**Product: a small indoor rover that brings one pill bottle to its user**

**Who and why**
- For people at home or in care who can't easily fetch their medicine. They already wear an ultra-wideband tag (DWM1001 family); the rover finds that tag.

**Volume**
- One a year.

**Payload**
- One pill bottle, 0.25 kg at most: bottles 38 to 46 mm across, or vials up to 27 mm.
- The rover must know whether the bottle is there. The holder bears a 10 N press.

**Size and mass**
- At most 400 mm wide, to pass beside a bed.
- At most 150 mm high without a bottle, to park under a bedside cabinet.
- Turns round within a 750 mm passage.
- At most 3 kg empty, for lifting with one hand.

**Drive**
- 0.54 N m at 140 rpm at each driven wheel, from 12 V.
- At least 0.4 m/s on the floor.
- Level, hard, dry floors with joints up to 3 mm high.

**Safety**
- Sees furniture from 0.1 to 2 m ahead, and up to 35° to each side.
- Stops before a downward stair when driving forward.
- When it backs squarely into a wall, it senses the wall before anything rigid touches.
- Parts that reach ahead of the wheels take a 200 N knock from a low obstacle.

**Energy**
- 30 minutes of driving on a charge.
- Recharges overnight from an 18.5 V laptop supply with a 7.4 x 5.0 mm plug.

**Our shop and suppliers**
- Lathes, mills, saws, a router, a laser cutter, a sheet brake, welding, vacuum forming, filament and resin printers and an electronics bench. Suppliers cast, mould, extrude, plate, anodise, make circuit boards and stock robotics parts.

---

**What the floor asks of the drive**

I take 2.6 kg for the rover and 0.25 kg for the bottle. With the motors on the axle and the battery well behind it, about 70% of the weight rests on the driven wheels: 0.7 x 2.85 x 9.81 / 2 = 9.8 N each.

The hardest regular task is a 3 mm joint. A 65 mm wheel climbs it with the edge 13.6 mm ahead of its centre, so it needs 9.8 N x 13.6 mm = 0.13 N m. The brief's 0.54 N m is ample. Even at a friction of 0.9 the tyre slips at 9.8 x 0.9 x 0.0325 = 0.29 N m, so the floor never draws the full rating.

At 140 rpm, 0.4 m/s needs a wheel of at least 55 mm. A stock 65 x 26 mm model-car wheel gives π x 0.065 x 140 / 60 = 0.48 m/s.

**Two driven wheels and a castor**

Four driven wheels would scrub sideways in every turn. Two more 400 g gearmotors with their wheels would also bring the rover to about 3.5 kg, over the limit. Two driven front wheels and a rear castor turn about the middle of the axle. The farthest point is then a rear lever tip at 321 mm, for a circle of 643 mm.

The castor goes at the back because its 32 mm wheel climbs badly. On a 3 mm joint it needs a pull of 0.72 times its load, about 6 N, which the front tyres can give.

**Motors on the floor panel**

The planetary gearmotor is rated at exactly 0.54 N m and 140 rpm at 12 V, and has an encoder. Each is 103.4 mm long. Two end to end, with a 9 mm divider and 3.1 mm of air at each encoder, fill the 222 mm inside width. With the wheels that makes 342 mm, and the stair sensors' feet bring the rover to 364 mm.

The motors lie on top of the floor. A 38 mm motor on a 32.5 mm axle height puts the floor's top at 13.5 mm and its underside at 4.5 mm. Hanging the motors below the floor would give more ground clearance, but would raise everything by 47 mm and the cup's rim from 114 to 161 mm.

Each gearhead's pilot drops into an open notch in the side wall, and two face screws hold it there; two cable ties hold the motor down. An aluminium hub carries the 8 mm shaft out to the wheel's 12 mm hexagon. The wheel's middle stands 49 mm outside the outer gearhead bearing, and the two bearings are only 5.3 mm apart. The outer one therefore carries about ten times the wheel load, 100 N. Whether the gearhead bears that for long isn't shown. Its maker's limit for a side load 47 mm out from its face has to be asked for before release; if 9.8 N is over it, the hub needs a bearing of its own.

**A wooden tray for one rover**

A bent aluminium tray would work, but each fixing would need a nut or a thread. Plywood takes a screw wherever a board must go, and a one-off will be altered. The floor and walls are 9 mm, so a 2 mm screw in an edge has 3.5 mm of wood on each side.

The length follows from what stands in line: the motor bay, the 122 mm main board and the 68 mm charge module need 266 mm.

Plywood outlines with notches or pockets are routed. Straight walls, the pine rear rail, the beech front rail and the beech cup post are sawn and drilled, and any trenches and steps in them routed. Moulds make no sense for one set, so the cup, platen, switch hood and outer ranger housings are printed in PLA. The arms and the centre housing are printed in clear resin; the arms have 0.8 mm skins over a wire channel.

**Seeing ahead, and seeing stairs**

One ranger on a servo is blind to every side but one; during a one-second sweep the rover travels 0.48 m. Three fixed ultrasonic rangers avoid that. The outer two are turned out 28°. With about 15° of useful cone on each side of an axis, they cover some 43° to each side.

Stairs need a downward look ahead of the wheels. Two arms reach 87 mm in front of the tray, each with an infrared distance sensor in its foot. The sensors look down 107 mm ahead of the axle, each in line with its tyre's outer edge. At the tray's corners they would stand 62 mm further in, and would see a stair too late at a slant beyond about 33°. So the front rail runs on past the tray to 364 mm and carries the arms ahead of the wheels. Its ends are cut back by 5 mm and clear the tyres by about 3 mm. The gearmotors have no brake, so the controller drives them backward to stop. At a friction of 0.6 that takes 0.48² / (2 x 4.1) = 28 mm, plus 38 mm for 80 ms of reaction: 66 mm.

The feet hang to 22.5 mm above the ground, so they can meet a low obstacle first. A 10 x 10 mm rib under each arm bears on the front rail and widens into a gusset at the foot. A 200 N knock acts 27 mm below the middle of the root section: 5.4 N m over 285 mm³ is 19 MPa in bending. If only one side wall of the foot is struck, 200 N x 9.5 mm over 324 mm³ adds 6 MPa. Arms cranked out from the tray's corners would instead add 200 N x (62 + 9.5) mm / 324 mm³ = 44 MPa, and reach about all that clear resin bears.

The rail takes that sideways lever. Where its end is cut back, the knock bends it with 200 N x 40.5 mm = 8.1 N m over 507 mm³, or 16 MPa. It also twists it with 200 N x 21 mm = 4.2 N m, about 6 MPa in shear. Pine could split there, so this rail is beech.

**Backing into a wall**

Two lever microswitches hang under the castor's mount. Their tips stand 12 mm behind it and switch after about 8 mm. The mount then takes the blow.

**Knowing that the bottle is there**

A light beam can miss a clear vial, so I weigh the bottle. A separate platen in the cup is stuck on a 10 N force sensor. Bottles stand on its ledge and vials in its well, so both load the sensor. The cup's floor, 0.4 mm below, only limits tilt.

**Power, boards and wires**

A 12 V 1.3 Ah lead-acid battery sits in a pocket in the floor on hook-and-loop tape. Lithium would be lighter but needs cell protection, and the estimated mass leaves room for lead. A 5 A fuse feeds a bought charge module that gives 12 V and 5 V. The jack board limits the input to 0.24 A, so the battery gets at most 0.35 A.

The main board carries a Pico W for driving and an ATmega328P for the sensors. Each motor has a dual driver with its channels paralleled for 4 A. The main board limits it to 2.5 A, within the 3 A header pins; I estimate 0.9 N m at the wheel there. The motor plugs carry 12 V beside logic lines, so they are keyed by a pulled pin.

The radio board stands upright on the right wall, with its antenna above the rim. Wires loop over the boards and none crosses a turning joint. The stair sensors' wires pass within 25 mm of the tyres, so they have to be taped down on the front rail at assembly, or a tyre could draw them in.

**Assembly and service**

The tray goes together first, with the radio board and the power switch on its walls, then the standoffs and the cup post, which are screwed from below. The gearmotors drop in from above, followed by hubs, wheels and the castor unit. The other boards, sensors, arms and plugs come next, then the cup; the battery and its fuse go in last. To change a motor, unplug it and the outer ranger beside it, take off the wheel, undo two screws and cut two ties.

**Check against the brief**

- Bottle sizes and 0.25 kg: met. Bottles of 38 to 46 mm enter the 47 mm mouth and rest on the ledge, vials up to 27 mm enter the 28 mm well, and 0.25 kg puts 2.5 N on the 10 N sensor. Bottle sensing: to be tested; an off-centre bottle can tilt the platen onto the cup and read low.
- 10 N press: about 9 MPa in the platen's floor, where PLA bears some 50, and, at a corner of the cup, 1.5 MPa in the post, where beech bears some 100. On a full bottle the press puts 12.5 N on the force sensor, over its 10 N range. Unless its maker allows that, one with a wider range must replace it. The post's glued foot is to be tested.
- Width 364 mm of 400, height 114 mm of 150, turning circle 643 mm of 750: met.
- Mass: 2.6 kg estimated, to be weighed.
- 0.54 N m at 140 rpm: met by the gearmotor at 12 V, missed through the driver. The driver loses some 2 V, which leaves about 110 rpm at that torque. A MOSFET driver must replace it at each motor. Its loss has to be measured, and the 2.5 A limit worked out anew, because many such drivers brake the motor where this one lets it run free. With either driver the Pico holds the rover to 0.48 m/s by the encoders, to keep the 66 mm stop.
- 0.4 m/s: about 0.47 m/s expected at cruising load; to be tested.
- 3 mm joints: met, with 4.5 mm under the tray. Door strips over 4 mm and carpet are out.
- Furniture ahead: to be tested. Low objects pass under the rangers' view.
- Stairs ahead: to be tested, with 66 mm needed of 107. The 107 mm holds at a slant too, because each sensor runs straight ahead of its tyre's outer edge.
- Stairs in reverse and in turns: missed, though the brief asks only for those ahead. One more sensor must look down at each side of the castor's mount. Its place and the speeds for reversing and turning have to be worked out together, because the mount ends only 16 mm behind the point where the castor's wheel stands.
- Wall in reverse: met square on, with 4 mm to spare at the nominal switching point and about 1 mm for the latest switch within its tolerance. A chair leg between the two levers is not felt.
- 200 N knock: to be tested, above all each arm's glue and two screws, and the front rail's glue on the wall.
- 30 minutes: about 45 expected, from 0.78 Ah usable at 1.05 A; to be tested.
- Overnight charge: expected with the rover switched off, 1.56 Ah / 0.35 A = 4.5 hours at the full current. The module's loss and the falling current at the end add to that, so the time has to be measured. Left on, the 5 V rail alone takes 3.5 W of the 4.4 W that come in. The socket fits the 7.4 x 5.0 mm plug.
- Finding the tag: to be tested. The radio matches, but by itself it gives only the tag's distance, not its direction. The Pico works that out from ranges taken at three points out of line.

There is no emergency stop, only the power switch at the rear.

The model doesn't have the MOSFET drivers and the rear stair sensors yet. Each of them holds up release, and so do the makers' answers on the gearhead's side load and the force sensor's overload, and the program for the tag's direction, which is still to be written.

design.py (build123d, millimetres) builds the pieces and their assembly, and ends with product, the parts list, where each made piece names the folder of its shop programs. Its other words: bodies: what moves as one, the first standing still; joins: how the copies of a body hold; joints: a tree, each at 0 in the pose drawn; holds_by: the pair that keeps a setting, or hand, or load; stops: copies that meet at the end of a range; couples: gears, screws, belts and cables; rolls: how it runs on the floor; cables: drawn only; order: each copy with the way it comes from, and how far; show: about six seconds of the product at work; along: threaded on before the wire is fixed; in_place: wound, tied or threaded where it sits; carries: the load of its use; yearly: how many are made in a year; spec: the ratings, loads, sizes and flows of such a product; drives: what moves each axis; tools: tool points with their payload; unit: two parts of one bought reducer or screw. Part 1 of 3:

FILE: design.py
"""Arven, an indoor rover that brings one pill bottle to its user. It drives toward -y; its own left is +x."""
from math import acos, cos, degrees, radians, sin, sqrt, tan

from build123d import *


# ---- Tray
PLY = 9
WIDTH, LENGTH, WALL_H = 240, 266, 51
WHEEL_D, SLEEVE_D = 65, 38
AXLE_Y, AXLE_Z = 30, WHEEL_D / 2
DECK = AXLE_Z - SLEEVE_D / 2  # top of the floor: the motors lie on it
KEEL = DECK - PLY  # underside of the tray
RIM = KEEL + WALL_H  # top of the walls
INNER_X, INNER_Y = WIDTH / 2 - PLY, LENGTH - PLY
BULKHEAD_Y, WIRE_GAP = 51, 37
BULKHEAD_L, INNER_H, DIVIDER_L = INNER_X - WIRE_GAP / 2, RIM - DECK, BULKHEAD_Y - PLY
NOTCH_W, MOTOR_HOLE = 22, 3.8  # room for the gearhead's pilot and screws, whatever the floor's thickness
FRONT_SCREWS_X = (-104, 0, 104)
REAR_SCREWS_X = (-104, -15, 48)
SIDE_SCREWS_Y = {1: (30, 90, 150), -1: (30, 90, 150, 235)}  # none under the battery
CORNER_SCREW_H = 26
BULKHEAD_PILOTS, DIVIDER_PILOTS = (-30, 30), (-4, 12)  # screws from below
BULKHEAD_X, DIVIDER_Y = WIRE_GAP / 2 + BULKHEAD_L / 2, PLY + DIVIDER_L / 2
TIES_X = (30, 53)  # one round the can, one round the sleeve
TIE_W, TIE_T, TIE_HEAD = 4.8, 1.3, (8, 7.9, 5.6)
TIE_SPAN, TIE_SLOT, TIE_SLOT_R = 22, (9, 4.5), 2  # slots in the floor
TIE_GROOVE_W, TIE_GROOVE_H = 6, 1.6  # the ties lie sunk in the floor's underside
LEAD_HOLE_D, LEAD_HOLE_X, LEAD_HOLE_Z = 6, 50, 22  # for the bump switches' leads

# ---- Holes for screws: clearance, countersink, pilot
WOOD_2, WOOD_3 = (2.2, 4.2, 1.4), (3.2, 6.2, 2.0)
WALL_SCREW_L, RAIL_SCREW_L, MOUNT_SCREW_L, MODULE_SCREW_L = 20, 25, 16, 9.5
CASTOR_SCREW_L, BUMP_SCREW_L, EAR_SCREW_L = 12, 20, 9.5
PILOT_22, PILOT_29, PILOT_NAIL, PILOT_PLA, PILOT_SPARE = 1.5, 2.0, 1.1, 1.8, 0.5
WASHER_3, WASHER_4 = (3.2, 7, 0.5), (4.3, 9, 0.8)  # ISO 7089: bore, outside, thickness
NUT_H, LOCK_NUT_H = 2.4, 4
M3, M3_CLEAR, M3_SINK, M3_BORE_D, M3_BORE_H = 3, 3.4, 6.9, 6.5, 4

# ---- Rails, castor mount, post
FRONT_RAIL_L, RAIL_H, FRONT_RAIL_D, REAR_RAIL_D = 364, 18, 18, 20
TYRE_WAY_L, TYRE_WAY_D = 42, 5  # the front rail's ends are cut back to clear the tyres
NAIL_X, NAIL_Z = 105, 45
PLUG_WAY_W, PLUG_WAY_H, RIBBON_WAY_H = 14, 5, 3  # trenches for the centre ranger's plug in the rail and its ribbon in the wall
REAR_RAIL_Z = 41  # its underside
RAIL_SCREWS_X, RAIL_SCREW_Z = (-105, -42, 42, 105), 48.5
MOUNT_W, MOUNT_L, MOUNT_T, MOUNT_SCREW_X, MOUNT_SCREW_Y = 60, 60, 6, 20, 7
WING_SPAN, WING_Y, MOUNT_R = 190, 42, 3  # the mount's wings carry the bump switches and reach to their levers' tips
WING_FRONT, WING_BACK = REAR_RAIL_D + MOUNT_R, 52  # their edges at the root
POST_PLAY, HOUSING_PLAY, LEAD_IN = 0.4, 0.6, 0.5
CASTOR_Y, CASTOR_H, CASTOR_TRAIL = 298, 40, 12
CASTOR_PLATE, CASTOR_HOLES, CASTOR_SHEET, CASTOR_D, CASTOR_W = 40, 30, 1.2, 32, 18
HOUSING_DEPTH = CASTOR_H + MOUNT_T - REAR_RAIL_Z  # the mount's housing in the rail
POST_D, POST_SINK = 15, 3

# ---- Cup
CUP_X, CUP_Y, CUP_TOP = -79.5, 101, 114
CUP_W, CUP_L, CUP_PLATE_T = 57, 77, 5.5
CUP_BOWL_D, CUP_BOWL_H = 54, 17
CUP_MOUTH_D, CUP_MOUTH_H, CUP_WELL_D = 47, 9, 28  # bottles of 38 to 46 stand on the ledge, vials to 27 in the well
CUP_BOSS_D, CUP_BOSS_H, CUP_CONE_H, CUP_SOCKET_H = 20, 7, 5, 5  # the bowl's underside and the socket for the post
# Ledge and well are a platen that stands on the force sensor alone; the cup's floor only stops it from tilting
PLATEN_T, PLATEN_FLOOR, PLATEN_PLAY, PLATEN_GAP = 6.2, 1.6, 0.8, 0.4
SENSOR_TAIL_X, SENSOR_TAIL_W, SENSOR_TAIL_L, SENSOR_T = 15, 5, 14, 0.3
SENSOR_SLOT, SENSOR_D, SENSOR_PAD, SENSOR_TAB_L = (3, 6), 12, (8, 1.5), 7  # the slot passes the sensor's plug
SOCKET_PLAY, PART_PLAY = 0.5, 0.6
PLATEN_DEPTH = CUP_MOUTH_H + PLATEN_T  # of its underside below the rim
SENSOR_DEPTH, CUP_H = PLATEN_DEPTH + SENSOR_PAD[1], CUP_BOWL_H + CUP_BOSS_H
POST_L = CUP_TOP - CUP_H + CUP_SOCKET_H - DECK + POST_SINK

# ---- Arms
ARM_W, ARM_T, ARM_REACH, ARM_TAIL, ARM_WALL, ARM_SKIN = 22, 4.5, 69, 11, 3, 0.8
ARM_X = FRONT_RAIL_L / 2 - ARM_W / 2  # in line with the tyres' outer edges
FEET_Y = -FRONT_RAIL_D - ARM_REACH  # front of the feet: the arms stand on the front rail
ARM_WINDOW = 17.5
ARM_RIB_W, ARM_RIB_H = 10, 10  # under the arm, from the front rail to the foot
GUSSET_L, GUSSET_H = 14, 24  # the rib widens to the foot's side walls and runs down its back
ARM_KNOCK = 200  # N, when a foot meets a low obstacle at full speed
FOOT_L, FOOT_DROP, FOOT_BACK, FOOT_SOLE = 20, 33, 2, 1.2
EYE_Y, EYE = -59, (6, 8)  # the stair sensor looks down through it
SOLE_NOTCH = 3.5  # for the solder tails of its header
ARM_SCREW_PITCH, ARM_SCREW_L, ARM_HOLE = 9, 16, 2.6
IR_BOARD, IR_PINS_Y = (15.6, 17, 1.2), -7.2

# ---- Rangers (HC-SR04) and their housings
RANGER_L, RANGER_H, CAN_D, CAN_H, CAN_PITCH, CAN_PLAY = 45, 20, 16, 12, 26, 0.35
CRYSTAL, CRYSTAL_Y = (11, 4.4, 3.4), 7.5
RANGER_PINS_Y = -8.5  # the row on the board's lower edge; a straight header is soldered there in place of the angled one
OVAL_L, OVAL_H, OVAL_T, OVAL_MOUTH_D, OVAL_MOUTH_H = 52, 28, 12, 18.6, 3
OVAL_X, OVAL_Y, OVAL_Z, FAN = 69.5, -6, 72.5, 28
NOSE_L, NOSE_H, NOSE_T, NOSE_R, NOSE_Z = 66, 25.5, 14, 11, 62.5
NOSE_POCKET, NOSE_WINDOW, NOSE_WINDOW_R = 3.5, (8, 16), 1.5
NOSE_RELIEF = (10, 2.5, 2)  # for the header's solder tails
NOSE_TONGUE_L = 5  # it lies in the rail's trench, and sets the housing's height and middle
NOSE_DIMPLE, NOSE_DIMPLE_AT = (2, 1), (-28.5, 3.5)
PAD_T, PAD_GLUE = 6, 0.05
PAD_OUTLINE = ((-14.5, -12), (13.5, -12), (13.5, 6), (-7, 6), (-19, -3.5))  # about the oval's back

# ---- Gearmotor 36GP-555-27-EN: its outside is to its maker's sizes
GEAR_D, GEAR_L, PILOT_D, PILOT_H, FACE_PCD, FACE_DEPTH = 36, 33.6, 21.3, 2, 31, 9
CAN_MOTOR_D, MOTOR_L, SLEEVE_L, SLEEVE_START, ENCODER_L = 35.8, 57, 36, 5.7, 12.8
SHAFT_D, SHAFT_L, FLAT_L, FLAT_AT, SHAFT_PLAY = 8, 22, 10, 3, 0.02
ROTOR_SHAFT_D, MAGNET_D, MAGNET_H = 3.17, 14, 4
RATIO = 27
STAGE = sqrt(RATIO)
RING_D, SUN_D, PLANET_D, PLANET_R, GEAR_W = 23.2, 5.5, 8.4, 7.1, 6  # pitch circles
COVER_L, ADAPTER_L, BEARING_D, BEARING_W = 10, 4, 16, 5  # 688 bearings
BEARINGS_Z = (0.4, BEARING_W - COVER_L + 0.1)
MOTOR_END, BUSH_D, SEAM = -GEAR_L - MOTOR_L, 13, 0.3
CAN_WALL, ARMATURE_D, ARMATURE_L, FIELD_GAP, FIELD_L = 1, 23.4, 28, 0.5, 30
ENCODER_D, ENCODER_GAP, HALL_R = 34, 2.5, 9
ENCODER_PLUG, ENCODER_PLUG_R, ENCODER_PITCH = (7, 14, 4.8), 15, 2
FACE_HOLE = FACE_PCD / 2 * sin(radians(45))

# ---- Hub and wheel
HUB_D, HUB_X, HUB_L, HUB_CHAMFER = 15, 114.5, 46.5, 0.5
HUB_BORE_L, HUB_DRILL_D, HUB_DRILL_L = 20, 7.8, 23
HEX_AF, HEX_L, HEX_PLAY, HEX_TURNED_D = 12, 5, 0.1, 13.4  # 12 mm wheel hexagon of model cars
HUB_TAP_D, HUB_TAP_L, HUB_TAP_DRILL_D, HUB_TAP_DRILL_L = 4, 10, 3.3, 16.5  # for the wheel's screw
SET_SCREWS_AT, SET_SCREW_D, SET_SCREW_L = (11, 16), 3, 4  # on the shaft's flat
VENTS_AT, VENT_D, HUB_CLOCK = (21.5, 32), 2, 22
TRACK, TYRE_W, TREAD_H, TREAD_ROWS = 316, 26, 1.2, 24
RIM_D, RIM_BORE, RIM_LIP_D, RIM_BOSS_D, RIM_WEB, SPOKES = 48, 46, 50.5, 19, 3, 5
TREAD_BLOCK, TREAD_BLOCK_AT, CHEVRON = (5.4, 7), (2, 11), ((-0.5, 0.6), (3.5, 0.6), (0.5, 5.4), (-3.5, 5.4))
HEX_FLOOR = HUB_X + HUB_L - TRACK / 2

# ---- Boards
PCB, PITCH, PIN, PIN_HOLE, BOARD_HOLE, BOARD_R = 1.6, 2.54, 0.64, 1.0, 3.2, 2
CONTACT_GRIP = 0.02  # a contact is that much narrower than its pin or tab
PIN_TAIL, PIN_OUT, PLUG_H, SOCKET_H = 3, 6, 14, 8.5
STANDOFF_AF, STANDOFF_L, TALL_STANDOFF_L, SPACER_L = 5.5, 15, 40, 2
MAIN_X, MAIN_Y, MAIN_W, MAIN_L = -33.5, 126, 73, 122
MAIN_HOLES = [(x, y) for x in (-32.5, 32.5) for y in (-57, 8, 57)]
MAIN_TOP = DECK + STANDOFF_L + PCB
GRID = PITCH / 4  # the main board's parts stand on it
PICO_AT, PICO_L, PICO_WIDE, PICO_ROWS = (-16 * GRID, -13 * GRID), 51, 21, 7 * PITCH
PICO_PINS, PICO_T = 20, 1
# Headers that carry a plug: place on the grid, pins in a row, rows
HEADER_GRID = {
    "J1": (-18, 40, 7, 2),  # left driver and encoder
    "J2": (-18, 56, 7, 2),  # right driver and encoder
    "J8": (32, 72, 4, 2),  # radio board
    "J10": (-47, 25, 2, 1),  # force sensor
    "J11": (24, 90, 2, 1),  # left bump switch
    "J12": (6, 90, 2, 1),  # right bump switch
    "J13": (41, -66, 6, 1),  # left stair sensor
    "J14": (-43, -61, 6, 1),  # right stair sensor
    "J15": (19, -77, 4, 1),  # left ranger
    "J16": (-6, -77, 4, 1),  # centre ranger
    "J17": (-38, -46, 4, 1),  # right ranger
}
HEADERS = {name: (x * GRID, y * GRID, count, rows) for name, (x, y, count, rows) in HEADER_GRID.items()}
KEY_PIN = 13  # a spare ground of J1 and J2: the pin is pulled and the plug's cavity blanked, so that the plug can't go on turned round
# J4, the supply: a keyed and latched JST VH connector of four pins
SUPPLY_AT, VH_PITCH, VH_PIN, VH_HOLE, VH_PIN_H = (-31 * GRID, 88 * GRID), 3.96, 1.14, 1.7, 10.9
VH_WAFER, VH_WAFER_Y, VH_KEY, VH_LATCH, VH_MATED_H = (15.8, 6.8, 3.2), -1.4, (13.4, 1.7, 9.4), (6, 1.2, 11), 16.5
VH_PINS = [((k - 1.5) * VH_PITCH, 0) for k in range(4)]  # 12 V, its return, the 5 V return, 5 V
JACK_X, JACK_Y, JACK_BOARD = 48.5, 244.5, (35, 24)
JACK_HOLES, JACK_AT, JACK_LEADS, LEAD_PAD_HOLE = ((-12, -6), (12, 6)), (1, 2), ((-14, 6), (-9, 6)), 1.2
JACK_BODY, JACK_PINS, JACK_PIN_D, JACK_PIN_HOLE = (9.6, 12, 10.5), ((0, 4), (0, -4)), 1.6, 2
DRIVERS, DRIVER, DRIVER_HOLES = ((65, 88), (41, 147)), (46, 52), (39, 45)
DRIVER_TERMINALS, DRIVER_SUPPLY, DRIVER_HEADER = (18.5, 3), (-3.5, 21.5), (10.5, 22)
DRIVER_SINK, DRIVER_SINK_AT = (23, 16, 18, 6), (0, -17)  # width, depth, height, fins
CHARGER_SINK, CHARGER_SINK_AT = (22, 20, 11, 7), (9, 3)
CHARGER_X, CHARGER_Y, CHARGER, CHARGER_HOLES = -4, 222.5, 68, 57
CHARGER_TERMINALS = (29.5, (-16, 0))
TERMINAL_PITCH, TERMINAL_FRONT, TERMINAL_BACK, TERMINAL_H, TERMINAL_MOUTH = 5.08, 4, 3.6, 10, 3.5
RADIO_Y, RADIO_Z, RADIO, RADIO_HOLES, RADIO_HEADER = 172, 47, (43, 62), ((-17.5, -25), (17.5, 1)), (2, -24)
RADIO_PINS = (3, 5, 7, 9, 11, 4, 6, 8, 10, 12)  # of its 26-way Raspberry Pi header, row by row; the empty holes are left out
BATTERY, BATTERY_R, BATTERY_PLAY, BATTERY_SINK = (43, 97, 52), 3, 0.8, 5
TAPE, TAPE_Y = (40, 25, 1), 33  # two strips of hook-and-loop tape hold it down with 80 N, 14 times its weight
BATTERY_X, BATTERY_Y = INNER_X - BATTERY[0] / 2 - BATTERY_PLAY, INNER_Y - BATTERY[1] / 2 - BATTERY_PLAY
BATTERY_TABS, BATTERY_TAB_H, RECEPTACLE_L = (14, 41), 3, 13
TAB_W, TAB_T = 4.8, 0.8  # push-on tabs to DIN 46244
HOLDER_X, HOLDER_Y, HOLDER, HOLDER_LEAD_H = 58, 207, (11, 22, 16), 8  # the battery's fuse holder
HOLDER_FOOT, HOLDER_SCREW_X, FUSE_SINK = (12, 9, SPACER_L + PCB), -10, 3
FUSE, FUSE_BLADE, FUSE_PITCH = (3.8, 10.9, 8.8), (TAB_T, 2.8, 7.5), 8.1  # MINI blade fuse to ISO 8820-3
POCKET = (BATTERY[0] + 2 * BATTERY_PLAY, BATTERY[1] + 2 * BATTERY_PLAY)

# ---- Power switch: it lies on the rear wall in a hood that covers its lugs, and its knob points back over the rail
SWITCH_X, SWITCH_EARS, SWITCH_EAR_R, SWITCH_EAR_HOLE, SWITCH_FLANGE_T = -76, 29, 3, 2.6, 0.6
SWITCH_BODY, SWITCH_KNOB, SWITCH_TRAVEL = (21, 12, 8), (6, 4, 10), 4
SWITCH_LUGS, SWITCH_LUG_L = (6, 6), 4
HOOD_W, HOOD_ROOF, HOOD_PLAY, HOOD_BOSS_D = 26, 2.4, 0.4, 7
HOOD_LEG_T, HOOD_LEG_H, HOOD_SCREWS_X, HOOD_SCREW_DROP = 10, 14, (-7.5, 7.5), 9  # screwed to the wall's inner face
FINGER_WAY_W, FINGER_WAY_H = 24, 6  # trench in the rail under the knob

# ---- Bump switches under the castor mount's wings. Their tips stand 12 behind the mount and the castor. Once a lever is pressed
# home, past its switching point, the mount's end takes a square knock and the wing a slanted one
BUMP_X, BUMP_Y, BUMP_TURN = 50, LENGTH + WING_Y, 15
BUMP_BODY, BUMP_HOLES = (27.8, 15.9, 10.3), ((-11.1, 5.15), (11.1, -5.15))  # the V3 microswitch's pattern
BUMP_HINGE, BUMP_LEVER, BUMP_FREE, BUMP_SWING = (-11.5, 9.2), 59.4, 8.5, 12.3  # it switches where the lever lies parallel to the case
BUMP_TABS, BUMP_TAB_L = (4.5, -0.5, -5.5), 8
WING_RAKE = BUMP_TURN + BUMP_FREE - BUMP_SWING  # a wing's rear edge follows the pressed lever, and is its stop

# ---- Holes that two pieces share, in the tray's coordinates
STANDOFFS = [(MAIN_X + x, MAIN_Y + y) for x, y in MAIN_HOLES]
STANDOFFS += [(CHARGER_X + i * CHARGER_HOLES / 2, CHARGER_Y + j * CHARGER_HOLES / 2) for i in (-1, 1) for j in (-1, 1)]
TALL_STANDOFFS = [(JACK_X + x, JACK_Y + y) for x, y in JACK_HOLES]
DRIVER_SCREWS = [(x + i * DRIVER_HOLES[0] / 2, y + j * DRIVER_HOLES[1] / 2) for x, y in DRIVERS for i in (-1, 1) for j in (-1, 1)]
HOLDER_SCREW = (HOLDER_X + HOLDER_SCREW_X, HOLDER_Y)
PARTITION_SCREWS = [(s * BULKHEAD_X + x, BULKHEAD_Y + PLY / 2) for s in (1, -1) for x in BULKHEAD_PILOTS]
PARTITION_SCREWS += [(0, DIVIDER_Y + y) for y in DIVIDER_PILOTS]
ARM_SCREWS_X = [s * ARM_X + i * ARM_SCREW_PITCH / 2 for s in (1, -1) for i in (-1, 1)]
BUMP_SCREWS = [(s * (BUMP_X + p.X), BUMP_Y + p.Y) for s in (1, -1) for p in (Vector(hole).rotate(Axis.Z, BUMP_TURN) for hole in BUMP_HOLES)]
HOOD_SCREWS = [(SWITCH_X + x, RIM - HOOD_SCREW_DROP) for x in HOOD_SCREWS_X]
TIES = [(s * x, AXLE_Y) for s in (1, -1) for x in TIES_X]
TIE_SLOTS = [(x, y + i * (TIE_SPAN + TIE_SLOT[1]) / 2) for x, y in TIES for i in (-1, 1)]
CASTOR_SCREWS = [(i * CASTOR_HOLES / 2, CASTOR_Y + j * CASTOR_HOLES / 2) for i in (-1, 1) for j in (-1, 1)]
RADIO_SCREWS = [(RADIO_Y + x, RADIO_Z + y) for x, y in RADIO_HOLES]
MOTOR_SCREWS = [(AXLE_Y + i * FACE_HOLE, AXLE_Z - FACE_HOLE) for i in (-1, 1)]

# ---- Depths of the pilots
WALL_PILOT_L, RAIL_PILOT_L = (length - PLY + PILOT_SPARE for length in (WALL_SCREW_L, RAIL_SCREW_L))
MOUNT_PILOT_L, HOOD_PILOT_L = (MOUNT_SCREW_L - grip + PILOT_SPARE for grip in (MOUNT_T, HOOD_LEG_T))
POST_PILOT_L, ARM_PILOT_L, PILOT_NAIL_L = RAIL_PILOT_L + POST_SINK, ARM_SCREW_L - ARM_T + PILOT_SPARE, FRONT_RAIL_D
MODULE_PILOT_L = MODULE_SCREW_L - SPACER_L - PCB + PILOT_SPARE

ON = (Align.CENTER, Align.CENTER, Align.MIN)
UNDER = (Align.CENTER, Align.CENTER, Align.MAX)
UP, DOWN, LEFT, RIGHT, AHEAD, BACK = (0, 0, 1), (0, 0, -1), (1, 0, 0), (-1, 0, 0), (0, -1, 0), (0, 1, 0)


def at(x, y, z, up=UP, along=None):
    """A place whose z axis points `up` and whose x axis points `along`."""
    return Location(Plane((x, y, z), x_dir=along or (BACK if up in (LEFT, RIGHT) else LEFT), z_dir=up))


def pin_grid(count, rows=1, key=None):
    places = [((k - (count - 1) / 2) * PITCH, (r - (rows - 1) / 2) * PITCH) for r in range(rows) for k in range(count)]
    return [place for pin, place in enumerate(places, 1) if pin != key]


# ================================================================ Wood
# A wall lies with its inner face on z = 0 and its lower edge on y = 0.
def make_floor():
    socket = (POST_D + POST_PLAY) / 2
    with BuildPart() as floor:
        with BuildSketch():
            with Locations((0, LENGTH / 2)):
                Rectangle(2 * INNER_X, LENGTH - 2 * PLY)
            with Locations(*TIE_SLOTS):
                RectangleRounded(*TIE_SLOT, TIE_SLOT_R, mode=Mode.SUBTRACT)
        extrude(amount=PLY)
        with BuildSketch(Plane.XY.offset(PLY)):  # the battery's pocket, open to the two walls
            with Locations((INNER_X, INNER_Y)):
                RectangleRounded(2 * POCKET[0], 2 * POCKET[1], BATTERY_R + BATTERY_PLAY)
        extrude(amount=-BATTERY_SINK, mode=Mode.SUBTRACT)
        with Locations(*TIES):
            Box(TIE_GROOVE_W, TIE_SPAN + TIE_SLOT[1], TIE_GROOVE_H, align=ON, mode=Mode.SUBTRACT)
        with Locations(at(CUP_X, CUP_Y, PLY)):
            Cylinder(socket, POST_SINK, align=UNDER, mode=Mode.SUBTRACT)
            Cone(socket, socket + LEAD_IN, LEAD_IN, align=UNDER, mode=Mode.SUBTRACT)
        with Locations(at(CUP_X, CUP_Y, 0, DOWN)):
            CounterSinkHole(WOOD_3[0] / 2, WOOD_3[1] / 2, PLY, 90)
        with Locations(*[at(x, y, 0, DOWN) for x, y in PARTITION_SCREWS]):
            CounterSinkHole(WOOD_2[0] / 2, WOOD_2[1] / 2, PLY, 90)
        with Locations(*[at(x, y, 0, DOWN) for x, y in STANDOFFS + TALL_STANDOFFS]):
            CounterBoreHole(M3_CLEAR / 2, M3_BORE_D / 2, M3_BORE_H, PLY)
        with Locations(*[at(x, y, PLY) for x, y in (*DRIVER_SCREWS, HOLDER_SCREW)]):
            Hole(PILOT_29 / 2, MODULE_PILOT_L)
        with Locations(*floor_edge_pilots()):
            Hole(WOOD_2[2] / 2, WALL_PILOT_L)
    return floor.part


def floor_edge_pilots():
    return ([at(x, PLY, PLY / 2, AHEAD) for x in FRONT_SCREWS_X] + [at(x, INNER_Y, PLY / 2, BACK) for x in REAR_SCREWS_X]
            + [at(s * INNER_X, y, PLY / 2, (s, 0, 0)) for s, ys in SIDE_SCREWS_Y.items() for y in ys])


def make_front_wall():
    with BuildPart() as wall:
        Box(WIDTH, WALL_H, PLY, align=(Align.CENTER, Align.MIN, Align.MIN))
        with Locations(*[(x, PLY / 2, PLY) for x in FRONT_SCREWS_X]):
            CounterSinkHole(WOOD_2[0] / 2, WOOD_2[1] / 2, PLY, 90)
        with Locations(at(0, WALL_H, PLY / 2, BACK)):
            Box(PLUG_WAY_W, PLY, RIBBON_WAY_H, align=UNDER, mode=Mode.SUBTRACT)
    return wall.part


def side_wall(side):
    """x runs along the tray, backward on the left wall and forward on the right one."""
    with BuildPart() as wall:
        with BuildSketch():
            with Locations((side * LENGTH / 2, WALL_H / 2)):
                Rectangle(LENGTH - 2 * PLY, WALL_H)
            with Locations((side * AXLE_Y, WALL_H)):
                SlotCenterToCenter(2 * (RIM - AXLE_Z), NOTCH_W, rotation=90, mode=Mode.SUBTRACT)
        extrude(amount=PLY)
        with Locations(*[(side * y, PLY / 2, PLY) for y in SIDE_SCREWS_Y[side]]):
            CounterSinkHole(WOOD_2[0] / 2, WOOD_2[1] / 2, PLY, 90)
        with Locations(*[(side * y, z - KEEL, PLY) for y, z in MOTOR_SCREWS]):
            Hole(MOTOR_HOLE / 2, PLY)
        with Locations(at(side * INNER_Y, CORNER_SCREW_H, PLY / 2, (side, 0, 0))):
            Hole(WOOD_2[2] / 2, WALL_PILOT_L)
    return wall.part


def make_left_wall():
    return side_wall(1)


def make_right_wall():
    with BuildPart() as wall:
        add(side_wall(-1))
        with Locations(*[(-y, z - KEEL, PLY) for y, z in RADIO_SCREWS]):  # the radio board is bolted from outside
            CounterSinkHole(M3_CLEAR / 2, M3_SINK / 2, PLY, 90)
    return wall.part


def make_rear_wall():
    """Seen from behind, so x is the tray's -x."""
    with BuildPart() as wall:
        Box(WIDTH, WALL_H, PLY, align=(Align.CENTER, Align.MIN, Align.MIN))
        with Locations(*[(x, y, PLY) for x, y in rear_wall_screws()]):
            CounterSinkHole(WOOD_2[0] / 2, WOOD_2[1] / 2, PLY, 90)
        with Locations(*[at(-x, RAIL_SCREW_Z - KEEL, 0, DOWN) for x in RAIL_SCREWS_X]):
            CounterSinkHole(WOOD_3[0] / 2, WOOD_3[1] / 2, PLY, 90)
        with Locations(*[(s * LEAD_HOLE_X, LEAD_HOLE_Z - KEEL, PLY) for s in (-1, 1)]):
            Hole(LEAD_HOLE_D / 2, PLY)
        with Locations(*[at(-x, z - KEEL, 0, DOWN) for x, z in HOOD_SCREWS]):
            Hole(WOOD_3[2] / 2, HOOD_PILOT_L)
    return wall.part


def rear_wall_screws():
    return [(-x, PLY / 2) for x in REAR_SCREWS_X] + [(s * (INNER_X + PLY / 2), CORNER_SCREW_H) for s in (-1, 1)]


def partition(length, pilots):
    with BuildPart() as wall:
        Box(length, PLY, INNER_H, align=ON)
        with Locations(*[at(x, 0, 0, DOWN) for x in pilots]):
            Hole(WOOD_2[2] / 2, WALL_PILOT_L)
    return wall.part


def make_bulkhead():
    return partition(BULKHEAD_L, BULKHEAD_PILOTS)


def make_divider():
    return partition(DIVIDER_L, DIVIDER_PILOTS)


def make_front_rail():
    with BuildPart() as rail:
        Box(FRONT_RAIL_L, FRONT_RAIL_D, RAIL_H, align=(Align.CENTER, Align.MAX, Align.MAX))
        Box(PLUG_WAY_W, FRONT_RAIL_D, PLUG_WAY_H, align=(Align.CENTER, Align.MAX, Align.MAX), mode=Mode.SUBTRACT)
        with Locations(*[at(s * NAIL_X, -FRONT_RAIL_D, NAIL_Z - RIM, AHEAD) for s in (-1, 1)]):  # beech is drilled for its nails
            Hole(PILOT_NAIL / 2, PILOT_NAIL_L)
        with Locations(*[(s * FRONT_RAIL_L / 2, 0, 0) for s in (-1, 1)]):  # room for the tyres
            Box(2 * TYRE_WAY_L, 2 * TYRE_WAY_D, 2 * RAIL_H, mode=Mode.SUBTRACT)
        with Locations(*[(x, PLY / 2 - FRONT_RAIL_D, 0) for x in ARM_SCREWS_X]):
            Hole(PILOT_22 / 2, ARM_PILOT_L)
    return rail.part


def make_rear_rail():
    with BuildPart() as rail:
        Box(WIDTH, REAR_RAIL_D, RAIL_H, align=(Align.CENTER, Align.MIN, Align.MIN))
        Box(MOUNT_W + HOUSING_PLAY, REAR_RAIL_D, HOUSING_DEPTH, align=(Align.CENTER, Align.MIN, Align.MIN), mode=Mode.SUBTRACT)
        with Locations(*[at(x, 0, RAIL_SCREW_Z - REAR_RAIL_Z, AHEAD) for x in RAIL_SCREWS_X]):
            Hole(WOOD_3[2] / 2, RAIL_PILOT_L)
        with Locations(*[at(s * MOUNT_SCREW_X, MOUNT_SCREW_Y, HOUSING_DEPTH, DOWN) for s in (-1, 1)]):
            Hole(WOOD_3[2] / 2, MOUNT_PILOT_L)
        with Locations((SWITCH_X, 0, RAIL_H)):
            Box(FINGER_WAY_W, REAR_RAIL_D, FINGER_WAY_H, align=(Align.CENTER, Align.MIN, Align.MAX), mode=Mode.SUBTRACT)
    return rail.part


def make_castor_mount():
    tip = WING_SPAN / 2
    wing = [(tip, WING_FRONT), (tip, MOUNT_L), (tip - (MOUNT_L - WING_BACK) / tan(radians(WING_RAKE)), WING_BACK)]
    with BuildPart() as mount:
        with BuildSketch() as cross:
            Rectangle(MOUNT_W, MOUNT_L, align=(Align.CENTER, Align.MIN))
            Polygon(*wing, *[(-x, y) for x, y in wing[::-1]], align=None)
            fillet(cross.vertices().filter_by_position(Axis.Y, REAR_RAIL_D, MOUNT_L), MOUNT_R)
        extrude(amount=MOUNT_T)
        with Locations(*[(x, y - LENGTH, MOUNT_T) for x, y in CASTOR_SCREWS + BUMP_SCREWS]):
            CounterSinkHole(M3_CLEAR / 2, M3_SINK / 2, MOUNT_T, 90)
        with Locations(*[at(s * MOUNT_SCREW_X, MOUNT_SCREW_Y, 0, DOWN) for s in (-1, 1)]):
            CounterSinkHole(WOOD_3[0] / 2, WOOD_3[1] / 2, MOUNT_T, 90)
    return mount.part


def make_cup_post():
    with BuildPart() as post:
        Cylinder(POST_D / 2, POST_L, align=ON)
        with Locations(at(0, 0, 0, DOWN)):
            Hole(WOOD_3[2] / 2, POST_PILOT_L)
    return post.part


def make_left_pad():
    """A saddle for the oval housing, which lies across it at the fan angle."""
    with BuildPart() as pad:
        with BuildSketch():
            Polygon(*PAD_OUTLINE, align=None)
        extrude(amount=PAD_T)
        with BuildSketch(Plane(facing(0, 0, OVAL_Z - RIM, FAN))):
            Ellipse(OVAL_L / 2 + PAD_GLUE, OVAL_H / 2 + PAD_GLUE)
        extrude(amount=OVAL_L, both=True, mode=Mode.SUBTRACT)
    return pad.part


def make_right_pad():
    with BuildPart() as pad:
        add(make_left_pad())
        mirror(about=Plane.YZ, mode=Mode.REPLACE)
    return pad.part


def facing(x, y, z, angle):
    """A ranger's place: z looks ahead, turned toward +x by the angle, and y is up."""
    a = radians(angle)
    return at(x, y, z, (sin(a), -cos(a), 0), (cos(a), sin(a), 0))


# ================================================================ Printed pieces
def make_cup():
    """Its top face lies on z = 0."""
    socket = (POST_D + SOCKET_PLAY) / 2
    with BuildPart() as cup:
        Box(CUP_W, CUP_L, CUP_PLATE_T, align=UNDER)
        Cylinder(CUP_BOWL_D / 2, CUP_BOWL_H, align=UNDER)
        with Locations((0, 0, -CUP_BOWL_H)):
            Cone(CUP_BOSS_D / 2, CUP_BOWL_D / 2, CUP_CONE_H, align=UNDER)
            Cylinder(CUP_BOSS_D / 2, CUP_BOSS_H, align=UNDER)
        Cylinder(CUP_MOUTH_D / 2, PLATEN_DEPTH + PLATEN_GAP, align=UNDER, mode=Mode.SUBTRACT)
        with BuildSketch():  # the force sensor's seat
            Circle(SENSOR_D / 2 + PART_PLAY)
            Rectangle(SENSOR_TAIL_X, SENSOR_SLOT[1], align=(Align.MIN, Align.CENTER))
        extrude(amount=-SENSOR_DEPTH, mode=Mode.SUBTRACT)
        with Locations((SENSOR_TAIL_X, 0, 0)):  # its tail leaves here
            Box(*SENSOR_SLOT, CUP_H, align=UNDER, mode=Mode.SUBTRACT)
        with Locations((0, 0, -CUP_H)):
            Cylinder(socket, CUP_SOCKET_H, align=ON, mode=Mode.SUBTRACT)
            Cone(socket + LEAD_IN, socket, LEAD_IN, align=ON, mode=Mode.SUBTRACT)
    return cup.part


def make_platen():
    """The cup's ledge and well. Its underside lies on z = 0, and is stuck to the force sensor's pad."""
    with BuildPart() as platen:
        Cylinder((CUP_MOUTH_D - PLATEN_PLAY) / 2, PLATEN_T, align=ON)
        chamfer(platen.edges().sort_by(Axis.Z)[0], LEAD_IN)
        with Locations((0, 0, PLATEN_T)):
            Hole(CUP_WELL_D / 2, PLATEN_T - PLATEN_FLOOR)
    return platen.part


def make_switch_hood():
    """The switch's flange bears on z = 0 and y points down. Its body is held in the pocket, and its outer ear is screwed to the boss."""
    seat, wall_face = SWITCH_BODY[1] / 2, SWITCH_FLANGE_T - PLY
    with BuildPart() as hood:
        with BuildSketch():
            with Locations((0, seat)):
                Rectangle(HOOD_W, SWITCH_BODY[1] + HOOD_ROOF, align=(Align.CENTER, Align.MAX))
            with Locations((-SWITCH_EARS / 2, 0)):
                Circle(HOOD_BOSS_D / 2)
            with Locations((0, seat)):
                Rectangle(SWITCH_BODY[0] + HOOD_PLAY, SWITCH_BODY[1] + HOOD_PLAY / 2, align=(Align.CENTER, Align.MAX), mode=Mode.SUBTRACT)
        extrude(amount=wall_face - HOOD_LEG_T)
        with Locations((0, seat, wall_face)):
            Box(HOOD_W, HOOD_LEG_H, HOOD_LEG_T, align=(Align.CENTER, Align.MIN, Align.MAX))
        with BuildSketch():  # lead-in
            with Locations((0, seat)):
                Rectangle(SWITCH_BODY[0] + HOOD_PLAY + 2 * LEAD_IN, SWITCH_BODY[1] + HOOD_PLAY / 2 + LEAD_IN, align=(Align.CENTER, Align.MAX))
        extrude(amount=-LEAD_IN, taper=45, mode=Mode.SUBTRACT)
        with Locations((-SWITCH_EARS / 2, 0, 0)):
            Hole(PILOT_PLA / 2, EAR_SCREW_L + PILOT_SPARE)
        with Locations(*[at(x, seat + HOOD_SCREW_DROP, wall_face - HOOD_LEG_T, DOWN) for x in HOOD_SCREWS_X]):
            CounterSinkHole(M3_CLEAR / 2, WOOD_3[1] / 2, HOOD_LEG_T, 90)
    return hood.part


def make_oval_housing():
    """The ranger is pushed in from z = 0, until its crystal meets that face."""
    with BuildPart() as housing:
        with BuildSketch():
            Ellipse(OVAL_L / 2, OVAL_H / 2)
        extrude(amount=OVAL_T)
        with Locations((0, 0, OVAL_T)), GridLocations(CAN_PITCH, 1, 2, 1):
            CounterBoreHole((CAN_D + CAN_PLAY) / 2, OVAL_MOUTH_D / 2, OVAL_MOUTH_H, OVAL_T)
        with GridLocations(CAN_PITCH, 1, 2, 1):
            Cone((CAN_D + CAN_PLAY) / 2 + LEAD_IN, (CAN_D + CAN_PLAY) / 2, LEAD_IN, align=ON, mode=Mode.SUBTRACT)
    return housing.part


def make_centre_housing():
    """Its back lies on z = 0, against the rail."""
    with BuildPart() as housing:
        with BuildSketch():
            RectangleRounded(NOSE_L, NOSE_H, NOSE_R)
            with GridLocations(CAN_PITCH, 1, 2, 1):
                Circle((CAN_D + CAN_PLAY) / 2, mode=Mode.SUBTRACT)
            Rectangle(*NOSE_WINDOW, mode=Mode.SUBTRACT)
            with Locations((0, CRYSTAL_Y)):
                RectangleRounded(CRYSTAL[0] + PART_PLAY, CRYSTAL[1] + PART_PLAY, NOSE_WINDOW_R, mode=Mode.SUBTRACT)
        extrude(amount=NOSE_T)
        Box(RANGER_L + PART_PLAY, RANGER_H + PART_PLAY, NOSE_POCKET, align=ON, mode=Mode.SUBTRACT)
        with Locations((0, RANGER_PINS_Y, NOSE_POCKET)):
            Box(*NOSE_RELIEF, align=ON, mode=Mode.SUBTRACT)
        trench = RIM - PLUG_WAY_H - NOSE_Z
        with Locations((0, trench, 0)):
            Box(PLUG_WAY_W - PART_PLAY, -trench - (RANGER_H + PART_PLAY) / 2, NOSE_TONGUE_L, align=(Align.CENTER, Align.MIN, Align.MAX))
        with Locations((*NOSE_DIMPLE_AT, NOSE_T)):
            Hole(NOSE_DIMPLE[0] / 2, NOSE_DIMPLE[1])
    return housing.part


def make_arm():
    """Its underside lies on z = 0, and y = 0 is the front rail's front face."""
    inside = ARM_W - 2 * ARM_WALL
    with BuildPart() as arm:
        with BuildSketch(Plane.YZ):
            Polygon((ARM_TAIL, 0), (ARM_TAIL, ARM_T), (-ARM_REACH, ARM_T), (-ARM_REACH, -FOOT_DROP),
                    (FOOT_L - ARM_REACH, -FOOT_DROP), (FOOT_L - ARM_REACH, 0), align=None)
        extrude(amount=ARM_W / 2, both=True)
        with BuildSketch(Plane.YZ):  # window, wire channel and the foot's room
            Polygon((0, ARM_SKIN), (0, ARM_T), (-ARM_WINDOW, ARM_T), (-ARM_WINDOW, ARM_T - ARM_SKIN), (-ARM_REACH, ARM_T - ARM_SKIN),
                    (-ARM_REACH, FOOT_SOLE - FOOT_DROP), (FOOT_L - FOOT_BACK - ARM_REACH, FOOT_SOLE - FOOT_DROP),
                    (FOOT_L - FOOT_BACK - ARM_REACH, ARM_SKIN), align=None)
        extrude(amount=inside / 2, both=True, mode=Mode.SUBTRACT)
        Box(ARM_RIB_W, ARM_REACH - FOOT_L, ARM_RIB_H, align=(Align.CENTER, Align.MAX, Align.MAX))
        with BuildSketch(Plane.XZ.offset(ARM_REACH - FOOT_L)):
            Rectangle(ARM_W, GUSSET_H, align=(Align.CENTER, Align.MAX))
        with BuildSketch(Plane.XZ.offset(ARM_REACH - FOOT_L - GUSSET_L)):
            Rectangle(ARM_RIB_W, ARM_RIB_H, align=(Align.CENTER, Align.MAX))
        loft(ruled=True)
        with Locations((0, EYE_Y, -FOOT_DROP)):
            Box(*EYE, FOOT_SOLE, align=ON, mode=Mode.SUBTRACT)
        with Locations((0, -ARM_REACH, -FOOT_DROP)):
            Box(inside, SOLE_NOTCH, FOOT_SOLE, align=(Align.CENTER, Align.MIN, Align.MIN), mode=Mode.SUBTRACT)
        with Locations((0, PLY / 2, ARM_T)), GridLocations(ARM_SCREW_PITCH, 1, 2, 1):
            Hole(ARM_HOLE / 2, ARM_T)
    return arm.part


# ================================================================ Hub and boards
def make_hub():
    """z runs from the motor's end to the wheel's; the radial holes look along +x."""
    with BuildPart() as hub:
        Cylinder(HUB_D / 2, HUB_L - HEX_L, align=ON)
        chamfer(hub.edges().filter_by(GeomType.CIRCLE), HUB_CHAMFER)
        with BuildPart() as drive:
            with Locations((0, 0, HUB_L - HEX_L)):
                Cylinder(HEX_TURNED_D / 2, HEX_L, align=ON)
            chamfer(drive.edges().filter_by(GeomType.CIRCLE).sort_by(Axis.Z)[-1], HUB_CHAMFER)
            with BuildSketch():
                RegularPolygon((HEX_AF - HEX_PLAY) / 2, 6, major_radius=False)
            extrude(amount=HUB_L, mode=Mode.INTERSECT)
        with Locations(at(0, 0, 0, DOWN)):  # reamed H7 for the gearmotor's 8 mm shaft
            CounterSinkHole(SHAFT_D / 2, SHAFT_D / 2 + HUB_CHAMFER, HUB_BORE_L, 90)
            Hole(HUB_DRILL_D / 2, HUB_DRILL_L)
        with Locations((0, 0, HUB_L)):
            CounterSinkHole(HUB_TAP_D / 2, (HUB_TAP_D + HUB_CHAMFER) / 2, HUB_TAP_L, 90)
            Hole(HUB_TAP_DRILL_D / 2, HUB_TAP_DRILL_L)
        with Locations(*[at(0, 0, z, LEFT) for z in SET_SCREWS_AT]):
            Cylinder(SET_SCREW_D / 2, HUB_D / 2, align=ON, mode=Mode.SUBTRACT)
        with Locations(*[at(0, 0, z, LEFT) for z in VENTS_AT]):  # they vent the two blind bores
            Cylinder(VENT_D / 2, HUB_D / 2, align=ON, mode=Mode.SUBTRACT)
    return hub.part


def make_main_board():
    with BuildPart() as board:
        with BuildSketch():
            RectangleRounded(MAIN_W, MAIN_L, BOARD_R)
            with Locations(*MAIN_HOLES):
                Circle(BOARD_HOLE / 2, mode=Mode.SUBTRACT)
            with Locations(*[(x + u, y + v) for x, y, count, rows in HEADERS.values() for u, v in pin_grid(count, rows)]):
                Circle(PIN_HOLE / 2, mode=Mode.SUBTRACT)
            with Locations(PICO_AT), GridLocations(PITCH, PICO_ROWS, PICO_PINS, 2):
                Circle(PIN_HOLE / 2, mode=Mode.SUBTRACT)
            with Locations(SUPPLY_AT), Locations(*VH_PINS):
                Circle(VH_HOLE / 2, mode=Mode.SUBTRACT)
        extrude(amount=PCB)
    return board.part


def make_jack_board():
    with BuildPart() as board:
        with BuildSketch():
            RectangleRounded(*JACK_BOARD, BOARD_R)
            with Locations(*JACK_HOLES):
                Circle(BOARD_HOLE / 2, mode=Mode.SUBTRACT)
            with Locations(JACK_AT), Locations(*JACK_PINS):
                Circle(JACK_PIN_HOLE / 2, mode=Mode.SUBTRACT)
            with Locations(*JACK_LEADS):
                Circle(LEAD_PAD_HOLE / 2, mode=Mode.SUBTRACT)
        extrude(amount=PCB)
    return board.part


# ================================================================ Gearmotor: its face lies on z = 0, the shaft points to +z
def make_gearhead():
    with BuildPart() as head:
        Cylinder(GEAR_D / 2, GEAR_L, align=UNDER)
        Cylinder(PILOT_D / 2, PILOT_H, align=ON)
        chamfer(head.edges().filter_by(GeomType.CIRCLE).sort_by(Axis.Z)[-1], 0.3)
        with BuildSketch(Plane.XY.offset(-COVER_L), Plane.XY.offset(ADAPTER_L - GEAR_L)):  # seams of cover, ring gear and adapter
            Circle(GEAR_D / 2)
            Circle(GEAR_D / 2 - SEAM, mode=Mode.SUBTRACT)
        extrude(amount=SEAM, mode=Mode.SUBTRACT)
        with Locations((0, 0, -COVER_L)):
            Cylinder(RING_D / 2, GEAR_L - COVER_L - ADAPTER_L, align=UNDER, mode=Mode.SUBTRACT)
            Cylinder(BEARING_D / 2, COVER_L + PILOT_H, align=ON, mode=Mode.SUBTRACT)
        Cylinder(BUSH_D / 2, GEAR_L, align=UNDER, mode=Mode.SUBTRACT)
        with PolarLocations(FACE_PCD / 2, 4, 45):
            Cylinder(M3 / 2, FACE_DEPTH, align=UNDER, mode=Mode.SUBTRACT)
        with BuildSketch():  # sockets of the four case screws
            with PolarLocations(FACE_PCD / 2 - 1, 4):
                RegularPolygon(1.5, 6)
        extrude(amount=-2, mode=Mode.SUBTRACT)
    return head.part


def make_output_bearing():
    with BuildPart() as bearing:
        Cylinder(BEARING_D / 2, BEARING_W, align=UNDER)
        Hole(SHAFT_D / 2 + SHAFT_PLAY)
        with BuildSketch(Plane.XY, Plane.XY.offset(-BEARING_W)):  # the shields lie in from the rings
            Circle(6.9)
            Circle(5.3, mode=Mode.SUBTRACT)
        extrude(amount=0.3, both=True, mode=Mode.SUBTRACT)
    return bearing.part


def carrier(top):
    """A planet carrier with its three planets below it, drawn at their pitch circles"""
    with BuildPart() as stage:
        with Locations((0, 0, top)):
            Cylinder(RING_D / 2 - 0.1, 2.5, align=UNDER)
            with PolarLocations(PLANET_R, 3):
                Cylinder(1.5, 3, align=UNDER)
                with Locations((0, 0, -2.8)):
                    Cylinder(PLANET_D / 2, GEAR_W, align=UNDER)
    return stage.part


def make_output_shaft():
    with BuildPart() as shaft:
        with Locations((0, 0, SHAFT_L)):
            Cylinder(SHAFT_D / 2 - SHAFT_PLAY, SHAFT_L + COVER_L + 1, align=UNDER)
        chamfer(shaft.edges().sort_by(Axis.Z)[-1], 0.4)
        with Locations((FLAT_AT, 0, SHAFT_L)):
            Box(SHAFT_D, SHAFT_D, FLAT_L, align=(Align.MIN, Align.CENTER, Align.MAX), mode=Mode.SUBTRACT)
        with Locations((0, 0, 0.6)):  # circlip
            Cylinder(5.2, 0.8, align=ON)
        add(carrier(-COVER_L - 0.2))
    return shaft.part


def make_first_stage():
    top = -COVER_L - GEAR_W - 3.5
    with BuildPart() as stage:
        add(carrier(top))
        with Locations((0, 0, top)):  # the second stage's sun
            Cylinder(SUN_D / 2, GEAR_W + 0.6, align=ON)
    return stage.part

def make_motor_can():
    with BuildPart() as can:
        with Locations((0, 0, -GEAR_L)):
            Cylinder(CAN_MOTOR_D / 2, MOTOR_L, align=UNDER)
            fillet(can.edges().filter_by(GeomType.CIRCLE).sort_by(Axis.Z)[-1], 1.2)
            Cylinder(BUSH_D / 2, 3, align=ON)  # front bush
            with Locations((0, 0, -SLEEVE_START)):
                Cylinder(SLEEVE_D / 2, SLEEVE_L, align=UNDER)
            with Locations((0, 0, -2)):
                Cylinder(CAN_MOTOR_D / 2 - CAN_WALL, MOTOR_L - 4, align=UNDER, mode=Mode.SUBTRACT)
        with BuildSketch(Plane.XY.offset(-GEAR_L - SLEEVE_START - 3)):  # two ferrite magnets
            Circle((CAN_MOTOR_D - CAN_WALL) / 2)
            Circle(ARMATURE_D / 2 + FIELD_GAP, mode=Mode.SUBTRACT)
            Rectangle(CAN_MOTOR_D, 9, mode=Mode.SUBTRACT)
        extrude(amount=-FIELD_L)
        with Locations((0, 0, MOTOR_END + 2)), PolarLocations(10.6, 2, 90):  # brush holders
            Box(13, 4, 6, align=ON)
        with Locations((0, 0, MOTOR_END)):
            Cylinder(BUSH_D / 2, ENCODER_GAP, align=UNDER)  # rear bush
            with Locations(at(0, 0, 9, LEFT)):  # cooling holes
                Cylinder(3, SLEEVE_D, mode=Mode.SUBTRACT)
        Hole(ROTOR_SHAFT_D / 2 + SHAFT_PLAY)
    return can.part


def make_rotor():
    nose, stack = -COVER_L - GEAR_W - 6.3, -GEAR_L - SLEEVE_START - 4
    with BuildPart() as rotor:
        with BuildSketch(Plane.XY.offset(stack)):  # five-slot armature
            Circle(ARMATURE_D / 2)
            with PolarLocations(ARMATURE_D / 2, 5):
                Rectangle(4, 2, mode=Mode.SUBTRACT)
        extrude(amount=-ARMATURE_L)
        with Locations((0, 0, stack + 5)):  # winding heads
            Cylinder(9.5, ARMATURE_L + 10, align=UNDER)
        with Locations((0, 0, MOTOR_END + 2.1)):  # commutator
            Cylinder(4, 13, align=ON)
        with Locations((0, 0, -GEAR_L - 2.1)):  # thrust collar
            Cylinder(3, 4, align=UNDER)
        with Locations((0, 0, nose)):
            Cylinder(SUN_D / 2, GEAR_W, align=UNDER)
            Cylinder(ROTOR_SHAFT_D / 2, nose - MOTOR_END + ENCODER_L, align=UNDER)
        with Locations((0, 0, MOTOR_END - ENCODER_L)):  # encoder magnet
            Cylinder(MAGNET_D / 2, MAGNET_H, align=ON)
    return rotor.part


def make_encoder_board():
    with BuildPart() as board:
        with Locations((0, 0, MOTOR_END - ENCODER_GAP)):
            Cylinder(ENCODER_D / 2, PCB, align=UNDER)
            Hole(2.5)
            with Locations((0, 0, -PCB)), PolarLocations(HALL_R, 2, 135, 180):  # two Hall sensors, a quarter turn apart
                Box(1.5, 4, 8, align=UNDER)
    return board.part


def make_encoder_plug():
    with BuildPart() as plug:
        with Locations((ENCODER_PLUG_R, 0, MOTOR_END - ENCODER_GAP - PCB)):
            Box(*ENCODER_PLUG, align=UNDER)
            with Locations((ENCODER_PLUG[0] / 2, 0, -ENCODER_PLUG[2] / 2)), GridLocations(1, ENCODER_PITCH, 1, 6):
                Box(4, 1.5, 1.8, mode=Mode.SUBTRACT)
    return plug.part


def cable_tie(d):
    """Round a motor of that diameter on the x axis, down through the floor and across in its groove."""
    with BuildPart() as tie:
        with BuildSketch(Plane.YZ) as strap:
            with BuildLine():
                foot, reach = Vector(TIE_SPAN / 2, KEEL + TIE_GROOVE_H - AXLE_Z), d / 2
                touch = foot.rotate(Axis.Z, degrees(acos(reach / foot.length))).normalized() * reach
                Polyline((-touch.X, touch.Y), (-foot.X, foot.Y), foot, touch)
                ThreePointArc(touch, (0, reach), (-touch.X, touch.Y))
            loop = make_face()
            offset(amount=TIE_T)
            add(loop, mode=Mode.SUBTRACT)
        extrude(amount=TIE_W / 2, both=True)
        with BuildSketch(Plane.XY.offset(d / 2)):
            RectangleRounded(TIE_HEAD[1], TIE_HEAD[0], 1.2)
        extrude(amount=TIE_HEAD[2])
        with Locations((0, 0, d / 2 + TIE_HEAD[2])):
            Box(TIE_W + 0.6, 2.6, 4, mode=Mode.SUBTRACT)
            Box(TIE_W, TIE_T, 4)  # the tail, cut short
    return tie.part


def make_can_tie():
    return cable_tie(CAN_MOTOR_D)


def make_sleeve_tie():
    return cable_tie(SLEEVE_D)


# ================================================================ Wheels: the middle plane is z = 0, the outer side +z
def tyre_body(radius, half):
    side = [(RIM_D / 2, TYRE_W / 2 - 2.7), (RIM_LIP_D / 2, TYRE_W / 2 - 2.7), (RIM_LIP_D / 2, half - 0.8),
            (radius - 4.5, half), (radius - 1, half), (radius, 6)]
    with BuildPart() as body:
        with BuildSketch(Plane.XZ) as section:
            Polygon(*[(r, -z) for r, z in side], *side[::-1], align=None)
            fillet(section.vertices().group_by(Axis.X)[-2], 1.8)
        revolve(axis=Axis.Z)
    return body.part


def make_tyre():
    with BuildPart() as row:  # two shoulder blocks and a chevron
        with BuildSketch(Plane.YZ.offset(WHEEL_D / 2 - 3.8)):
            for s in (-1, 1):
                with Locations((TREAD_BLOCK_AT[0], s * TREAD_BLOCK_AT[1])):
                    Rectangle(*TREAD_BLOCK)
                Polygon(*[(y, s * z) for y, z in CHEVRON[::s]], align=None)
        extrude(amount=5)
        add(tyre_body(WHEEL_D / 2, TYRE_W / 2), mode=Mode.INTERSECT)
    with BuildPart() as tyre:
        add(tyre_body(WHEEL_D / 2 - TREAD_H, TYRE_W / 2 - 0.5))
        with PolarLocations(0, TREAD_ROWS):
            add(row.part)
        Cylinder(WHEEL_D / 2 - 4.6, TYRE_W - 10, mode=Mode.SUBTRACT)  # hollow between its beads
    return tyre.part


def make_wheel_rim():
    half = TYRE_W / 2 - 0.5
    with BuildPart() as rim:
        Cylinder(RIM_D / 2, 2 * half - 1)
        with Locations((0, 0, half - 1.3), (0, 0, 1.3 - half)):
            Cylinder(RIM_LIP_D / 2, 1.8)
        Hole(RIM_BORE / 2)
        with BuildSketch(Plane.XY.offset(half - 5.5)):
            with PolarLocations(RIM_BORE / 4 + 3.5, SPOKES), GridLocations(1, 5, 1, 2):
                Rectangle(RIM_BORE / 2 - 6.4, 2.4)
        extrude(amount=3.5)
        with Locations((0, 0, HEX_FLOOR - HEX_L + 0.3)):
            Cylinder(RIM_BOSS_D / 2, half - 2 - HEX_FLOOR + HEX_L - 0.3, align=ON)
        with BuildSketch(Plane.XY.offset(HEX_FLOOR)):
            RegularPolygon(HEX_AF / 2, 6, major_radius=False)
        extrude(amount=-HEX_L, mode=Mode.SUBTRACT)
        with Locations((0, 0, half)):
            CounterBoreHole(4.2 / 2, 11 / 2, half - HEX_FLOOR - RIM_WEB, half)
    return rim.part


# ================================================================ Castor: the plate's top is z = 0, the wheel trails at +y
def make_castor_plate():
    with BuildPart() as plate:
        with BuildSketch():
            RectangleRounded(CASTOR_PLATE, CASTOR_PLATE, 3)
            with GridLocations(CASTOR_HOLES, CASTOR_HOLES, 2, 2):
                Circle(M3_CLEAR / 2, mode=Mode.SUBTRACT)
        extrude(amount=-CASTOR_SHEET)
        with Locations((0, 0, -CASTOR_SHEET)):
            Cone(14, 12, 1.8, align=UNDER)  # upper ball race
            Cylinder(2.5, 5.2, align=UNDER)  # king pin
        with Locations((0, 0, -6.3)):
            Cylinder(4, 0.8, align=UNDER)
    return plate.part


def make_castor_fork():
    crown, axle, gap = -5, CASTOR_D / 2 - CASTOR_H, CASTOR_W + 1
    with BuildPart() as fork:
        with BuildSketch(Plane.YZ):
            with Locations((CASTOR_TRAIL, axle)):
                Circle(4)
            with Locations((0, crown - 1)):
                Rectangle(22, 2)
            make_hull()
        extrude(amount=gap / 2 + CASTOR_SHEET, both=True)
        with Locations((0, 0, crown - CASTOR_SHEET)):
            Box(gap, 2 * CASTOR_D, CASTOR_H, align=UNDER, mode=Mode.SUBTRACT)
        with Locations((0, 0, crown)):
            Cone(15.5, 14, 1.95, align=ON)  # lower ball race
        Hole(2.55)
        with Locations(at(0, CASTOR_TRAIL, axle, LEFT)):  # riveted axle
            Cylinder(2, gap + 2 * CASTOR_SHEET)
            with Locations((0, 0, gap / 2 + CASTOR_SHEET + 0.5), (0, 0, -gap / 2 - CASTOR_SHEET - 0.5)):
                Cylinder(3.2, 1)
    return fork.part


def make_castor_wheel():
    with BuildPart() as wheel:
        with Locations(at(0, CASTOR_TRAIL, CASTOR_D / 2 - CASTOR_H, LEFT)):
            Cylinder(CASTOR_D / 2, CASTOR_W)
            fillet(wheel.edges().filter_by(GeomType.CIRCLE), 2.5)
            with Locations((0, 0, CASTOR_W / 2), (0, 0, -CASTOR_W / 2)):
                Cylinder(11.5, 8, mode=Mode.SUBTRACT)
            Cylinder(4.5, CASTOR_W + 0.6)
            Hole(2.05)
    return wheel.part


# ================================================================ Sensors
def make_ranger_board():
    """Its front face is z = 0."""
    with BuildPart() as board:
        with BuildSketch():
            Rectangle(RANGER_L, RANGER_H)
            with GridLocations(RANGER_L - 3.6, RANGER_H - 3.6, 2, 2):
                Circle(0.9, mode=Mode.SUBTRACT)
            with Locations((0, RANGER_PINS_Y)), Locations(*pin_grid(4)):
                Circle(PIN_HOLE / 2, mode=Mode.SUBTRACT)
        extrude(amount=-PCB)
        with Locations((0, 3, -PCB)), GridLocations(15, 1, 3, 1):  # driver, controller and amplifier
            Box(4, 8.7, 1.5, align=UNDER)
    return board.part


def make_transducer():
    with BuildPart() as can:
        Cylinder(CAN_D / 2, CAN_H, align=ON)
        fillet(can.edges().sort_by(Axis.Z)[-1], 0.6)
        with Locations((0, 0, CAN_H)):
            Cylinder(6.5, 7, align=UNDER, mode=Mode.SUBTRACT)
        with Locations((0, 0, CAN_H - 7)):  # the piezo disc's cone
            Cone(1, 3.5, 2.5, align=ON)
    return can.part


def make_transducer_mesh():
    with BuildPart() as mesh:
        with Locations((0, 0, CAN_H - 1)):
            Cylinder(6.5, 0.3, align=UNDER)
            with GridLocations(1.5, 1.5, 6, 6):
                Box(0.8, 0.8, 1, mode=Mode.SUBTRACT)
        with BuildSketch(Plane.XY.offset(CAN_H - 1)):  # the liner that holds it
            Circle(6.5)
            Circle(6.1, mode=Mode.SUBTRACT)
        extrude(amount=-6)
    return mesh.part


def make_crystal():
    with BuildPart() as crystal:
        with BuildSketch():
            with Locations((0, CRYSTAL_Y)):
                SlotOverall(*CRYSTAL[:2])
        extrude(amount=CRYSTAL[2])
        fillet(crystal.edges().group_by(Axis.Z)[-1], 0.5)
    return crystal.part


def make_stair_sensor():
    """The chip on its underside looks down; the header's bar and pins stand at the front edge."""
    with BuildPart() as board:
        Box(*IR_BOARD, align=ON)
        with Locations((0, 1, 0)):
            Box(2.8, 4.8, 1, align=UNDER)
        with Locations((0, IR_PINS_Y, IR_BOARD[2])):
            add(pin_strip(6, 1))
    return board.part


def make_force_sensor():
    with BuildPart() as film:
        with BuildSketch():
            Circle(SENSOR_D / 2)
            Rectangle(SENSOR_TAIL_X, SENSOR_TAIL_W, align=(Align.MIN, Align.CENTER))
        extrude(amount=SENSOR_T)
        Cylinder(SENSOR_PAD[0] / 2, SENSOR_PAD[1], align=ON)  # load pad
        with Locations((SENSOR_TAIL_X, 0, SENSOR_T)):
            Box(SENSOR_T, SENSOR_TAIL_W, SENSOR_TAIL_L, align=UNDER)
            with Locations((0, 0, 1 - SENSOR_TAIL_L)), GridLocations(1, PITCH, 1, 2):  # sleeved solder tabs
                Cylinder(0.8, SENSOR_TAB_L + 1, align=UNDER)
    return film.part
